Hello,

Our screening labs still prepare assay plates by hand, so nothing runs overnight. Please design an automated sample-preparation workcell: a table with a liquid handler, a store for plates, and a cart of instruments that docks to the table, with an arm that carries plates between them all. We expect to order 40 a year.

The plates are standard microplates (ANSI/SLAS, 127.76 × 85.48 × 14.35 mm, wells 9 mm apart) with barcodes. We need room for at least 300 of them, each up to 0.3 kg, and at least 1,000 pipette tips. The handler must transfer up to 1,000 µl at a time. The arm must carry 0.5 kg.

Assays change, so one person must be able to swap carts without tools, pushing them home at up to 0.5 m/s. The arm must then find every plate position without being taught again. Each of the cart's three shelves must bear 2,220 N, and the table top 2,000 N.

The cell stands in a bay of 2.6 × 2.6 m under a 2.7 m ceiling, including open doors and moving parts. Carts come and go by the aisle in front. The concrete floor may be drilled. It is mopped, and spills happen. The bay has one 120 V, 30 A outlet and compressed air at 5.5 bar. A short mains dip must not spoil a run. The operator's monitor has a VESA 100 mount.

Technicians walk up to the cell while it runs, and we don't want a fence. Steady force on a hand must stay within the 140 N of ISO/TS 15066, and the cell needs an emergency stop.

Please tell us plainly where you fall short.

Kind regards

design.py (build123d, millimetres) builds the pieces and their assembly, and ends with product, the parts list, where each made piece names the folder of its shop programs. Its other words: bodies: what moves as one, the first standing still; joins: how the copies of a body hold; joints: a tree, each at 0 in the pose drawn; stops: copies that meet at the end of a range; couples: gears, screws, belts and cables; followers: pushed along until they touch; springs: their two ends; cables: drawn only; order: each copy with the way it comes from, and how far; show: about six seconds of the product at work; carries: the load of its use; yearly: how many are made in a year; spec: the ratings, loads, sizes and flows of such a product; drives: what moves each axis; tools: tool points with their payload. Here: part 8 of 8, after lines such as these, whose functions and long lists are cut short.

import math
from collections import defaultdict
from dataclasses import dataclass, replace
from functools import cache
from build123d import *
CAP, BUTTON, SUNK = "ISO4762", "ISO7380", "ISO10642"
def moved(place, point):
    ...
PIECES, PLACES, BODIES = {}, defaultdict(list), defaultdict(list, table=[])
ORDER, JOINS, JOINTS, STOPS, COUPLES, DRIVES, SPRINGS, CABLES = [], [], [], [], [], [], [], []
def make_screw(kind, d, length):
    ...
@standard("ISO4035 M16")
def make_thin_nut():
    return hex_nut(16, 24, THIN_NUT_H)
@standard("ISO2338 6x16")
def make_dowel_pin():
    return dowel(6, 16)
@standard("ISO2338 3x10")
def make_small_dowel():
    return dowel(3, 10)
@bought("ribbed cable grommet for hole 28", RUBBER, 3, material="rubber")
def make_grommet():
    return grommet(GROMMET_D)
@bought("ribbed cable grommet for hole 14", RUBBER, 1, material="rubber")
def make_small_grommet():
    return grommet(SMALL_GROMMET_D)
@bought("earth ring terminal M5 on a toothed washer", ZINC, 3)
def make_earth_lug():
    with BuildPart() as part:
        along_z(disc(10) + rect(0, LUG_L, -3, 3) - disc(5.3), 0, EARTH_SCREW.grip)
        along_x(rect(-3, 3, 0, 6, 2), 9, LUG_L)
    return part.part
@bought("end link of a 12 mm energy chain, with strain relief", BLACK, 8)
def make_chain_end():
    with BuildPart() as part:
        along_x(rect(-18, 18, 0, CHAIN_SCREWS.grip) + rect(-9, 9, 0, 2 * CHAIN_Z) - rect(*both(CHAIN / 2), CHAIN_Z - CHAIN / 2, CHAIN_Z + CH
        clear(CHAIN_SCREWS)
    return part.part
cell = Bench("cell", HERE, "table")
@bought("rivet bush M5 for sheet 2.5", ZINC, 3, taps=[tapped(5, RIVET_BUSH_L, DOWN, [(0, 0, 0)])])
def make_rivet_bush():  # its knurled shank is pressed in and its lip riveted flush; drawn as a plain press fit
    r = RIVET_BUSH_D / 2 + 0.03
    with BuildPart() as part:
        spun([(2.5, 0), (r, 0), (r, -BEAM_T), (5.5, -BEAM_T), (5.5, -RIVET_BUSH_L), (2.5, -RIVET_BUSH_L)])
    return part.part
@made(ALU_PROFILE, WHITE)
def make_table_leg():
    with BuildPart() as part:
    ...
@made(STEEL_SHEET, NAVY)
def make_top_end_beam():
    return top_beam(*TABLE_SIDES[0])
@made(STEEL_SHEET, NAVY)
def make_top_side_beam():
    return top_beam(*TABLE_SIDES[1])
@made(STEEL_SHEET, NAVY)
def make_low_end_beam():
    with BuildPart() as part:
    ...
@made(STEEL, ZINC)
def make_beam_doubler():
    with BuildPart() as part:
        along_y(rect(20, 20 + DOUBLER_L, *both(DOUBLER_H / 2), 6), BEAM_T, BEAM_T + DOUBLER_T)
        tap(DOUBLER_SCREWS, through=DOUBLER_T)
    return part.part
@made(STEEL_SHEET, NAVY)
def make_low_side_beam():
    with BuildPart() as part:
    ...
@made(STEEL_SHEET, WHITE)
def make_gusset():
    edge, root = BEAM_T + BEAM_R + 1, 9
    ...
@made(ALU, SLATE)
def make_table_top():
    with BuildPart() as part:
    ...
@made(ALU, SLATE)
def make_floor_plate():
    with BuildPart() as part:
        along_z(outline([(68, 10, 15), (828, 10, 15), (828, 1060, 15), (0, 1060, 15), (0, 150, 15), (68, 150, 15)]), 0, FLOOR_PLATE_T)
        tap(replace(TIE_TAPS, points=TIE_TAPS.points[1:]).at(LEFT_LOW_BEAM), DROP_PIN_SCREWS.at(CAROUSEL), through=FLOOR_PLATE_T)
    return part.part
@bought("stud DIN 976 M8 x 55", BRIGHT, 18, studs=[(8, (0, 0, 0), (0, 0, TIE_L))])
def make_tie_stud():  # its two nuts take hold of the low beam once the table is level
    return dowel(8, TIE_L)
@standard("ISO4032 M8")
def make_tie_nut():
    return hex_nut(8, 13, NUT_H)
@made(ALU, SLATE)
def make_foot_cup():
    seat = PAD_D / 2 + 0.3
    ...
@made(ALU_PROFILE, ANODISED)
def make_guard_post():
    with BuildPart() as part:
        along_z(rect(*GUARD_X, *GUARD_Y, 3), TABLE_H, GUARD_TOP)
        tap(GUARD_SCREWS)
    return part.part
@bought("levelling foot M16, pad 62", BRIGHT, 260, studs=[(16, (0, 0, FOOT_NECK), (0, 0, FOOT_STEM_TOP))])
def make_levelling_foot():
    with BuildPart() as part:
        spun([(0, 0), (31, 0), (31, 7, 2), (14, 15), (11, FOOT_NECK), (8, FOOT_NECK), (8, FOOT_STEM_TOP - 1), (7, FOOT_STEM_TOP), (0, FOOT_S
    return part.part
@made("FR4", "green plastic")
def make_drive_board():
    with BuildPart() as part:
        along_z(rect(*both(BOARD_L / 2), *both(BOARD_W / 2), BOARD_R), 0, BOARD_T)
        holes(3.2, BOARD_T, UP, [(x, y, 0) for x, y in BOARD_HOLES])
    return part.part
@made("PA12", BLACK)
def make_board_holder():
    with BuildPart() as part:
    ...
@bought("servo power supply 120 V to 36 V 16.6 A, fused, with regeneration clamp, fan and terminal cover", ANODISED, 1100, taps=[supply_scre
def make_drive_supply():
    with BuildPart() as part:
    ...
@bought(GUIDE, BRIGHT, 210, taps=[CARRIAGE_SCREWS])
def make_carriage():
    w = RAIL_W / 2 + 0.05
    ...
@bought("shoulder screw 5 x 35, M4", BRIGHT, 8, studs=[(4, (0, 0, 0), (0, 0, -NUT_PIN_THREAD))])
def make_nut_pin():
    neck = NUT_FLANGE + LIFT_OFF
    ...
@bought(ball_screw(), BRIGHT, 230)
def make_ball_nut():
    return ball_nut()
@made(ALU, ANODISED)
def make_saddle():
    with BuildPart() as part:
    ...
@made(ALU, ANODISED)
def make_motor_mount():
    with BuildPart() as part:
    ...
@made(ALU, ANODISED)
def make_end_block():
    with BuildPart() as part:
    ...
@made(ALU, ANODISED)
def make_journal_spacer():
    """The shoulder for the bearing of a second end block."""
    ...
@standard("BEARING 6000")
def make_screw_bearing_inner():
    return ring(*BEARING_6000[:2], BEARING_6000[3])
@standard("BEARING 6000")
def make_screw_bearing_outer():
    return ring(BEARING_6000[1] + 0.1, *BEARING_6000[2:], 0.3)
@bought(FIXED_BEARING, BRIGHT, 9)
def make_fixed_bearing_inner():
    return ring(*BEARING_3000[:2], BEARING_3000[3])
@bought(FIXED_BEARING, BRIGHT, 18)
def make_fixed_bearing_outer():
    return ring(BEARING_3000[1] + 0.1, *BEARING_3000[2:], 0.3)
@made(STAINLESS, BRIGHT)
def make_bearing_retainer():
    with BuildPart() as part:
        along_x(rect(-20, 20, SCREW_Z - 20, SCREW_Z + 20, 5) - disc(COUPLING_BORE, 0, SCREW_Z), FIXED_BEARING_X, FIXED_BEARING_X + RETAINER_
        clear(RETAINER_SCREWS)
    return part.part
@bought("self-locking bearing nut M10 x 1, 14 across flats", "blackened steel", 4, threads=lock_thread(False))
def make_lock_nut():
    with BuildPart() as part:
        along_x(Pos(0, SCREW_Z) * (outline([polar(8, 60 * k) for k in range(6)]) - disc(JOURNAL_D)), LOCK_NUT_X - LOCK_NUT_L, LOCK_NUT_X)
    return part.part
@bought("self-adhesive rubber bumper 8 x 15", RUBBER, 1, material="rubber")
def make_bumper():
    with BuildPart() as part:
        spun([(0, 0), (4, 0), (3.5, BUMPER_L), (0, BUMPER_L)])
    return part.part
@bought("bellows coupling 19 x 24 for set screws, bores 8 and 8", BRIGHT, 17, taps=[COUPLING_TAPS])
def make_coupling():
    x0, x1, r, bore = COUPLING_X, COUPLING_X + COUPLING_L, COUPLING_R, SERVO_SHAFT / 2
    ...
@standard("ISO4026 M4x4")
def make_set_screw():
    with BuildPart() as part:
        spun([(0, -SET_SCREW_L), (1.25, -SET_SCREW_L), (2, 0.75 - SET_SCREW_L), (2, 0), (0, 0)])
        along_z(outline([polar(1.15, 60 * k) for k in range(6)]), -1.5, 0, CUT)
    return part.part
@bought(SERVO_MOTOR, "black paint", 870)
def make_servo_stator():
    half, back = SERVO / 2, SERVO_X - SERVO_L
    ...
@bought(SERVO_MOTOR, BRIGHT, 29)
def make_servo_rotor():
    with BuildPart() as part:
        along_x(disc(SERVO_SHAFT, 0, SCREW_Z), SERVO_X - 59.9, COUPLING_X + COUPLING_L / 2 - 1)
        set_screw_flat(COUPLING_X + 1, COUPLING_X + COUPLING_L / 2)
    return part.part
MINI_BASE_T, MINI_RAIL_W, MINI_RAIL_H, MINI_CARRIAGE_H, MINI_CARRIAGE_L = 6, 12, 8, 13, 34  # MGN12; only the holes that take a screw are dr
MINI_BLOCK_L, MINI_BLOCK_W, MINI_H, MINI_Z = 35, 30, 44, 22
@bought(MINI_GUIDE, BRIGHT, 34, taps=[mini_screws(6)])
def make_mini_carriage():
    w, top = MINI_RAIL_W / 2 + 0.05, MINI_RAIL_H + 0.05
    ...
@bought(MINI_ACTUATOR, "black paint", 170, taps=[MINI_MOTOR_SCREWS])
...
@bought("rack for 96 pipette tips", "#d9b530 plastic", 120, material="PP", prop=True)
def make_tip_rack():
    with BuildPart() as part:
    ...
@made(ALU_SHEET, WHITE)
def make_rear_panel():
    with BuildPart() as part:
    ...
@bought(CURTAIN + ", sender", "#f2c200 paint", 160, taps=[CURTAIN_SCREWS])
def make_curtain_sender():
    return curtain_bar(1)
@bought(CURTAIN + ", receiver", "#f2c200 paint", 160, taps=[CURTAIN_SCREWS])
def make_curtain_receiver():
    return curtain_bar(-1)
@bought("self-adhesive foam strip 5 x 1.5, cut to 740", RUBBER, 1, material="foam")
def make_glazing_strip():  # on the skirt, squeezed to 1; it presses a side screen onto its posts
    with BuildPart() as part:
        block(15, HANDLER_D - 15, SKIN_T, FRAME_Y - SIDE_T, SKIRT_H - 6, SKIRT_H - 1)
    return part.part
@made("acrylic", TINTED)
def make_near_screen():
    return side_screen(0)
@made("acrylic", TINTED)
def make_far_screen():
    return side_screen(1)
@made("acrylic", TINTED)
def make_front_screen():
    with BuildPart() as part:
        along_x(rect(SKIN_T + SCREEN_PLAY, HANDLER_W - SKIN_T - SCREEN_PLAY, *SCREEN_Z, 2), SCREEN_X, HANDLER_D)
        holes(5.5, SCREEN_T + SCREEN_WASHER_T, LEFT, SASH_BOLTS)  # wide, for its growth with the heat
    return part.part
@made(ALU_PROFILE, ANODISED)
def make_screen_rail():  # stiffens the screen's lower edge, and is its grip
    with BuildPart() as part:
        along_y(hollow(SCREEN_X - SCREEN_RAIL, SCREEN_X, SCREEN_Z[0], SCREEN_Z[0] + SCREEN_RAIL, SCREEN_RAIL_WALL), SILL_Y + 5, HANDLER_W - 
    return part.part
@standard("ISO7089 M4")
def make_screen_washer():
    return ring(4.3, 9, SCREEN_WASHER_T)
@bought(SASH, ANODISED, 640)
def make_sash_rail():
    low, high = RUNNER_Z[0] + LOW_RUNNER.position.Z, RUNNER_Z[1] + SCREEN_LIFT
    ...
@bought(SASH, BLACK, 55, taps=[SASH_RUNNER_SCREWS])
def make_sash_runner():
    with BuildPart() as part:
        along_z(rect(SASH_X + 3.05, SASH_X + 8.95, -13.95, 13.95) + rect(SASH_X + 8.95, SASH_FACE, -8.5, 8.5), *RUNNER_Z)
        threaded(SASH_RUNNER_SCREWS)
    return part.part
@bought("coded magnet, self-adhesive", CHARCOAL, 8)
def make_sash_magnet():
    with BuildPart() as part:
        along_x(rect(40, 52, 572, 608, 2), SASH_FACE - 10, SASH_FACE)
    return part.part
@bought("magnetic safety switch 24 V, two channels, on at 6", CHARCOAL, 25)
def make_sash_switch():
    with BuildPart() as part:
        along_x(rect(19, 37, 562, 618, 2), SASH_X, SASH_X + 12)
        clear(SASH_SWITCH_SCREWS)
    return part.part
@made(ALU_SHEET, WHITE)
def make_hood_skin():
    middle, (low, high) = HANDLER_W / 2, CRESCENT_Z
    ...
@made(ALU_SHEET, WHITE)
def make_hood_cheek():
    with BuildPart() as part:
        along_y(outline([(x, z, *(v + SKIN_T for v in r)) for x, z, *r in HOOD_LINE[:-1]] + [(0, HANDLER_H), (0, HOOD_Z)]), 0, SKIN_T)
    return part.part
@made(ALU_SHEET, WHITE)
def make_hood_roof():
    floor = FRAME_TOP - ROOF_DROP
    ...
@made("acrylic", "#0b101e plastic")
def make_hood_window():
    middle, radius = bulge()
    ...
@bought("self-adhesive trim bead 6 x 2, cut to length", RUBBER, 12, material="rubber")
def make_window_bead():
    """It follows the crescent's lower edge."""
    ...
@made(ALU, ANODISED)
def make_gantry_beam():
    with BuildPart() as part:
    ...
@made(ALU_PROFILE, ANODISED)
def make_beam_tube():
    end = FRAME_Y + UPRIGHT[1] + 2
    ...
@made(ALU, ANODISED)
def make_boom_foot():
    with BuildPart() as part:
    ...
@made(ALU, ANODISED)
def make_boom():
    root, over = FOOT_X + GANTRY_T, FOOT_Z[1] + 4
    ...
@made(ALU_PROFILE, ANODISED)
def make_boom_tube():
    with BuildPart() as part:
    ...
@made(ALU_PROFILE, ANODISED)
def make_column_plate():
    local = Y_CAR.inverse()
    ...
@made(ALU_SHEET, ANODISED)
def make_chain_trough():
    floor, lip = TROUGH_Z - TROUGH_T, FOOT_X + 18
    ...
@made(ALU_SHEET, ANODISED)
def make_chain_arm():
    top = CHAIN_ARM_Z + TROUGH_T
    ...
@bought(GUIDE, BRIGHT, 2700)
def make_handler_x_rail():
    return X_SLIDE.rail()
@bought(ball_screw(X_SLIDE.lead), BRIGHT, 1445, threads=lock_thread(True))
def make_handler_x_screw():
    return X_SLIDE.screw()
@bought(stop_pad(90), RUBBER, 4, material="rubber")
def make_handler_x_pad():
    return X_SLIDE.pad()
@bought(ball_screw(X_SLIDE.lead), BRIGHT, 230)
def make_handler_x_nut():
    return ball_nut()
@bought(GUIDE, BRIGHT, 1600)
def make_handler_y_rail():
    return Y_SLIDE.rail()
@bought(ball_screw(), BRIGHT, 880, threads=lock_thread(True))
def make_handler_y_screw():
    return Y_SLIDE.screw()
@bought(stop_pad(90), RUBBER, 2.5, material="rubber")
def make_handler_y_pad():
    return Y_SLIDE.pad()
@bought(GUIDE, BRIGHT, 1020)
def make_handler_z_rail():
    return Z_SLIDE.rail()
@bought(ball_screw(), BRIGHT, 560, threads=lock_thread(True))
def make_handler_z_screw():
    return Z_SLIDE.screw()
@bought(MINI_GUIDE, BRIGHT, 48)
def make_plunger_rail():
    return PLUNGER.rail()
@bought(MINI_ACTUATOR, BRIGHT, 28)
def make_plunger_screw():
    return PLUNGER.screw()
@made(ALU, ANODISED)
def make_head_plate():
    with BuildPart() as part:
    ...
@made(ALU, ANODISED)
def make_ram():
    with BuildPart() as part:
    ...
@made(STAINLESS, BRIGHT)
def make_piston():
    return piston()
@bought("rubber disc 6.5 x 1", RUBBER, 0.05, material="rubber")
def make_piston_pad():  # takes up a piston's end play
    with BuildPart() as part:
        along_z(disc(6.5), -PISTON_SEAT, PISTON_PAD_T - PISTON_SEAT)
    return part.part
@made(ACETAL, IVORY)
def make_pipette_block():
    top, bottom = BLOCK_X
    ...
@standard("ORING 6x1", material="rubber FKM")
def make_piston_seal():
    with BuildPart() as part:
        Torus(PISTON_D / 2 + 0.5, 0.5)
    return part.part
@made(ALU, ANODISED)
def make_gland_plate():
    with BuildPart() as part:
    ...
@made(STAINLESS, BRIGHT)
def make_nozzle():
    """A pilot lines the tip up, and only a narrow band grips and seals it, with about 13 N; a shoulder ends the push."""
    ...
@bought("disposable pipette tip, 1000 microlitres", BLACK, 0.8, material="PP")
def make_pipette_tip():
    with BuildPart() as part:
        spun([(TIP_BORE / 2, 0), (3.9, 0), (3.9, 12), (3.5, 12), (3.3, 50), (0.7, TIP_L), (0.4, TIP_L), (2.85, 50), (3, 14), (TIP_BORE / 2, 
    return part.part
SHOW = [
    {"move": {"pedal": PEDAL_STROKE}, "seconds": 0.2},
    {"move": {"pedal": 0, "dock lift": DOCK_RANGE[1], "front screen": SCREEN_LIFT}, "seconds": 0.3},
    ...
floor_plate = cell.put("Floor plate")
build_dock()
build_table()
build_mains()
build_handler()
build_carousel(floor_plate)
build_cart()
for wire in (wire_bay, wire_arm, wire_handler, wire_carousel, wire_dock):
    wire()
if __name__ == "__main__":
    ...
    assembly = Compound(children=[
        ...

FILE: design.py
        *[place * make_screw(BUTTON, 4, 14) for place in PLACES["Button screw M4x14"]],  # Button screw M4x14
        *[place * make_screw(BUTTON, 4, 20) for place in PLACES["Button screw M4x20"]],  # Button screw M4x20
        *[place * make_screw(BUTTON, 5, 8) for place in PLACES["Button screw M5x8"]],  # Button screw M5x8
        *[place * make_screw(BUTTON, 5, 10) for place in PLACES["Button screw M5x10"]],  # Button screw M5x10
        *[place * make_screw(BUTTON, 5, 12) for place in PLACES["Button screw M5x12"]],  # Button screw M5x12
        *[place * make_screw(BUTTON, 6, 12) for place in PLACES["Button screw M6x12"]],  # Button screw M6x12
        *[place * make_screw(BUTTON, 6, 35) for place in PLACES["Button screw M6x35"]],  # Button screw M6x35
        *[place * make_screw(BUTTON, 8, 20) for place in PLACES["Button screw M8x20"]],  # Button screw M8x20
        *[place * make_screw(CAP, 3, 10) for place in PLACES["Cap screw M3x10"]],  # Cap screw M3x10
        *[place * make_screw(CAP, 3, 12) for place in PLACES["Cap screw M3x12"]],  # Cap screw M3x12
        *[place * make_screw(CAP, 3, 14) for place in PLACES["Cap screw M3x14"]],  # Cap screw M3x14
        *[place * make_screw(CAP, 3, 40) for place in PLACES["Cap screw M3x40"]],  # Cap screw M3x40
        *[place * make_screw(CAP, 3, 50) for place in PLACES["Cap screw M3x50"]],  # Cap screw M3x50
        *[place * make_screw(CAP, 4, 12) for place in PLACES["Cap screw M4x12"]],  # Cap screw M4x12
        *[place * make_screw(CAP, 4, 14) for place in PLACES["Cap screw M4x14"]],  # Cap screw M4x14
        *[place * make_screw(CAP, 4, 25) for place in PLACES["Cap screw M4x25"]],  # Cap screw M4x25
        *[place * make_screw(CAP, 4, 30) for place in PLACES["Cap screw M4x30"]],  # Cap screw M4x30
        *[place * make_screw(CAP, 4, 40) for place in PLACES["Cap screw M4x40"]],  # Cap screw M4x40
        *[place * make_screw(CAP, 5, 16) for place in PLACES["Cap screw M5x16"]],  # Cap screw M5x16
        *[place * make_screw(CAP, 5, 30) for place in PLACES["Cap screw M5x30"]],  # Cap screw M5x30
        *[place * make_screw(CAP, 5, 50) for place in PLACES["Cap screw M5x50"]],  # Cap screw M5x50
        *[place * make_screw(CAP, 5, 60) for place in PLACES["Cap screw M5x60"]],  # Cap screw M5x60
        *[place * make_screw(CAP, 6, 10) for place in PLACES["Cap screw M6x10"]],  # Cap screw M6x10
        *[place * make_screw(CAP, 6, 12) for place in PLACES["Cap screw M6x12"]],  # Cap screw M6x12
        *[place * make_screw(CAP, 6, 16) for place in PLACES["Cap screw M6x16"]],  # Cap screw M6x16
        *[place * make_screw(CAP, 6, 20) for place in PLACES["Cap screw M6x20"]],  # Cap screw M6x20
        *[place * make_screw(CAP, 6, 25) for place in PLACES["Cap screw M6x25"]],  # Cap screw M6x25
        *[place * make_screw(CAP, 6, 30) for place in PLACES["Cap screw M6x30"]],  # Cap screw M6x30
        *[place * make_screw(CAP, 6, 40) for place in PLACES["Cap screw M6x40"]],  # Cap screw M6x40
        *[place * make_screw(CAP, 8, 16) for place in PLACES["Cap screw M8x16"]],  # Cap screw M8x16
        *[place * make_screw(CAP, 8, 25) for place in PLACES["Cap screw M8x25"]],  # Cap screw M8x25
        *[place * make_screw(CAP, 8, 30) for place in PLACES["Cap screw M8x30"]],  # Cap screw M8x30
        *[place * make_screw(CAP, 8, 110) for place in PLACES["Cap screw M8x110"]],  # Cap screw M8x110
        *[place * make_screw(SUNK, 3, 8) for place in PLACES["Sunk screw M3x8"]],  # Sunk screw M3x8
        *[place * make_screw(SUNK, 3, 12) for place in PLACES["Sunk screw M3x12"]],  # Sunk screw M3x12
        *[place * make_screw(SUNK, 3, 14) for place in PLACES["Sunk screw M3x14"]],  # Sunk screw M3x14
        *[place * make_screw(SUNK, 4, 12) for place in PLACES["Sunk screw M4x12"]],  # Sunk screw M4x12
        *[place * make_screw(SUNK, 4, 14) for place in PLACES["Sunk screw M4x14"]],  # Sunk screw M4x14
        *[place * make_screw(SUNK, 4, 16) for place in PLACES["Sunk screw M4x16"]],  # Sunk screw M4x16
        *[place * make_screw(SUNK, 5, 14) for place in PLACES["Sunk screw M5x14"]],  # Sunk screw M5x14
        *[place * make_screw(SUNK, 5, 16) for place in PLACES["Sunk screw M5x16"]],  # Sunk screw M5x16
        *[place * make_screw(SUNK, 5, 20) for place in PLACES["Sunk screw M5x20"]],  # Sunk screw M5x20
        *[place * make_screw(SUNK, 5, 25) for place in PLACES["Sunk screw M5x25"]],  # Sunk screw M5x25
        *[place * make_screw(SUNK, 5, 35) for place in PLACES["Sunk screw M5x35"]],  # Sunk screw M5x35
        *[place * make_screw(SUNK, 6, 16) for place in PLACES["Sunk screw M6x16"]],  # Sunk screw M6x16
        *[place * make_screw(SUNK, 6, 20) for place in PLACES["Sunk screw M6x20"]],  # Sunk screw M6x20
        *[place * make_screw(SUNK, 6, 25) for place in PLACES["Sunk screw M6x25"]],  # Sunk screw M6x25
        *[place * make_screw(SUNK, 6, 30) for place in PLACES["Sunk screw M6x30"]],  # Sunk screw M6x30
        *[place * make_screw(SUNK, 6, 35) for place in PLACES["Sunk screw M6x35"]],  # Sunk screw M6x35
        *[place * make_screw(SUNK, 8, 20) for place in PLACES["Sunk screw M8x20"]],  # Sunk screw M8x20
        *[place * make_screw(SUNK, 8, 25) for place in PLACES["Sunk screw M8x25"]],  # Sunk screw M8x25
        *[place * make_screw(SUNK, 8, 30) for place in PLACES["Sunk screw M8x30"]],  # Sunk screw M8x30
        *[place * make_screw(SUNK, 8, 35) for place in PLACES["Sunk screw M8x35"]],  # Sunk screw M8x35
    ])

product = {
    "name": "Sample-preparation workcell",
    "yearly": 40,

    "pieces": PIECES,
    "bodies": BODIES,
    "joins": JOINS,
    "joints": JOINTS,
    "stops": STOPS,
    "couples": COUPLES,
    "followers": [{"joint": "valve stem", "between": ["Valve stem-1", "Pedal rods-1"], "toward": -1}, {"joint": "cart", "between": ["Dock pin-1", "Vee block-1"], "toward": -1},
                  {"joint": "socket cover", "between": ["Socket cover-1", "Dock plug-1"], "toward": -1},
                  *({"joint": f"absorber {k}", "between": [f"Absorber rod-{k}", f"Buffer-{k}"], "toward": -1} for k in (1, 2))],
    "springs": SPRINGS,
    "drives": DRIVES,
    "tools": [{"on": "Finger-1", "at": moved(CART * ARM * HAND, (GRIP_REACH, 0, -MINI_BASE_T - MINI_H)), "payload_kg": 0.5},
              {"on": "Spatula-1", "at": moved(CAROUSEL * SWING * REACH.frame, (SPATULA_PLATE_X, 0, SPATULA_TOP)), "payload_kg": 0.3},
              {"on": "Pipette block-1", "at": moved(HANDLER * HEAD, (BLOCK_X[1] + NOZZLE_L - TIP_GRIP + TIP_L, 0, CHANNEL_Z)), "payload_kg": 0.02}],
    # Rails
    #   120 V 30 A: service inlet > fault interrupter > dock contactor > dock socket and plug > terminal block > main breaker > backup supply > ground-fault breaker, which also isolates the battery > branch breakers.
    #     The dock contactor's 24 V coil loop runs through the plug's two bridged signal ways, which close 4 mm after the poles and open 0.4 s before them: the socket is dead unless it is mated.
    #     The cart's breakers are behind the vent panel. With every instrument and motor at its rating the cell would draw 2950 W, 25 A; the controller never runs the centrifuge together with the handler's drives, which leaves 2590 W, 22 A.
    #   120 V 10 A, six times: a branch breaker each > sealer, reader, controllers, centrifuge, dispenser, logic supply. They stay on in a stop.
    #   120 V 16 A, switched: branch breaker > two contactors in series > the three 36 V supplies (the handler's and the carousel's through the dock).
    #   Earth: in every mains lead and through the dock's leading pole, and from there to a lug each on dock, cart, middle shelf, table, handler and carousel.
    #   36 V 16.6 A, three times: cart (arm and rotator, 12 A rated), handler (10 A), carousel (8 A); two contacts and cores a pole bear all that a supply gives.
    #     The coupler's CAN pair and the stop and release lines join at each supply, and run with it from drive board to drive board.
    #   24 V 6.25 A: logic supply > safety relay, curtain relay > light curtain, bus coupler, network switch, computer > monitor, by USB-C.
    #   36 V 5 mA, stop line: the cart's supply > the safety relay's instant contact > J1.8 of every drive board. When it drops, each drive brakes its axis at peak torque: the stretched arm in 0.35 s and 31 degrees.
    #   36 V 0.4 A, release line: the cart's supply > a delayed contact > J1.4 of every drive board, where it alone feeds the gate drivers.
    #     It drops with the two contactors, 0.5 s after the stop line (stop category 1); then no bridge conducts and every brake falls in. The handler's two lines also pass the curtain relay.
    #   Air, 5.5 bar: supply throttle > dock valve > three air springs. One push of the pedal fills them, the next lets them down through the valve's exhaust throttle.
    # Loads and inputs
    #   Each of the 14 motors has its own drive board (3 A; the controller staggers their starts to stay within a supply); one lead takes its phases, its encoder (5 V, RS-485, a shielded pair) and, on the five long slides and the rotor, its brake to J3.
    #     A bridge limits its own current to 3.4 A, or to 5.8 A where the lead's plug links J3.9 to J3.11. The picker lift's has no link.
    #   Both scanners hang on the last board of their bus. Stack light: outputs 1 to 4 of the bus coupler.
    #   Safety relay: stop button, the carousel's two door switches, the handler's screen switch, the arm's nut sensor, the dock valve's pressure switch (the cart is up), and the reset button.
    "cables": CABLES,
    "order": ORDER + cell.steps,
    "carries": [{"on": [shelf], "newtons": 2220} for shelf in ("Cart deck-1", "Middle shelf-1", "Top shelf-1")] + [{"on": ["Table top-1"], "newtons": 2000}],
    "spec": {"grams": 900000, "volts": 120, "watts": 2590, "mates": [["Monitor-1", "VESA 100"]]},
    "show": SHOW,
}
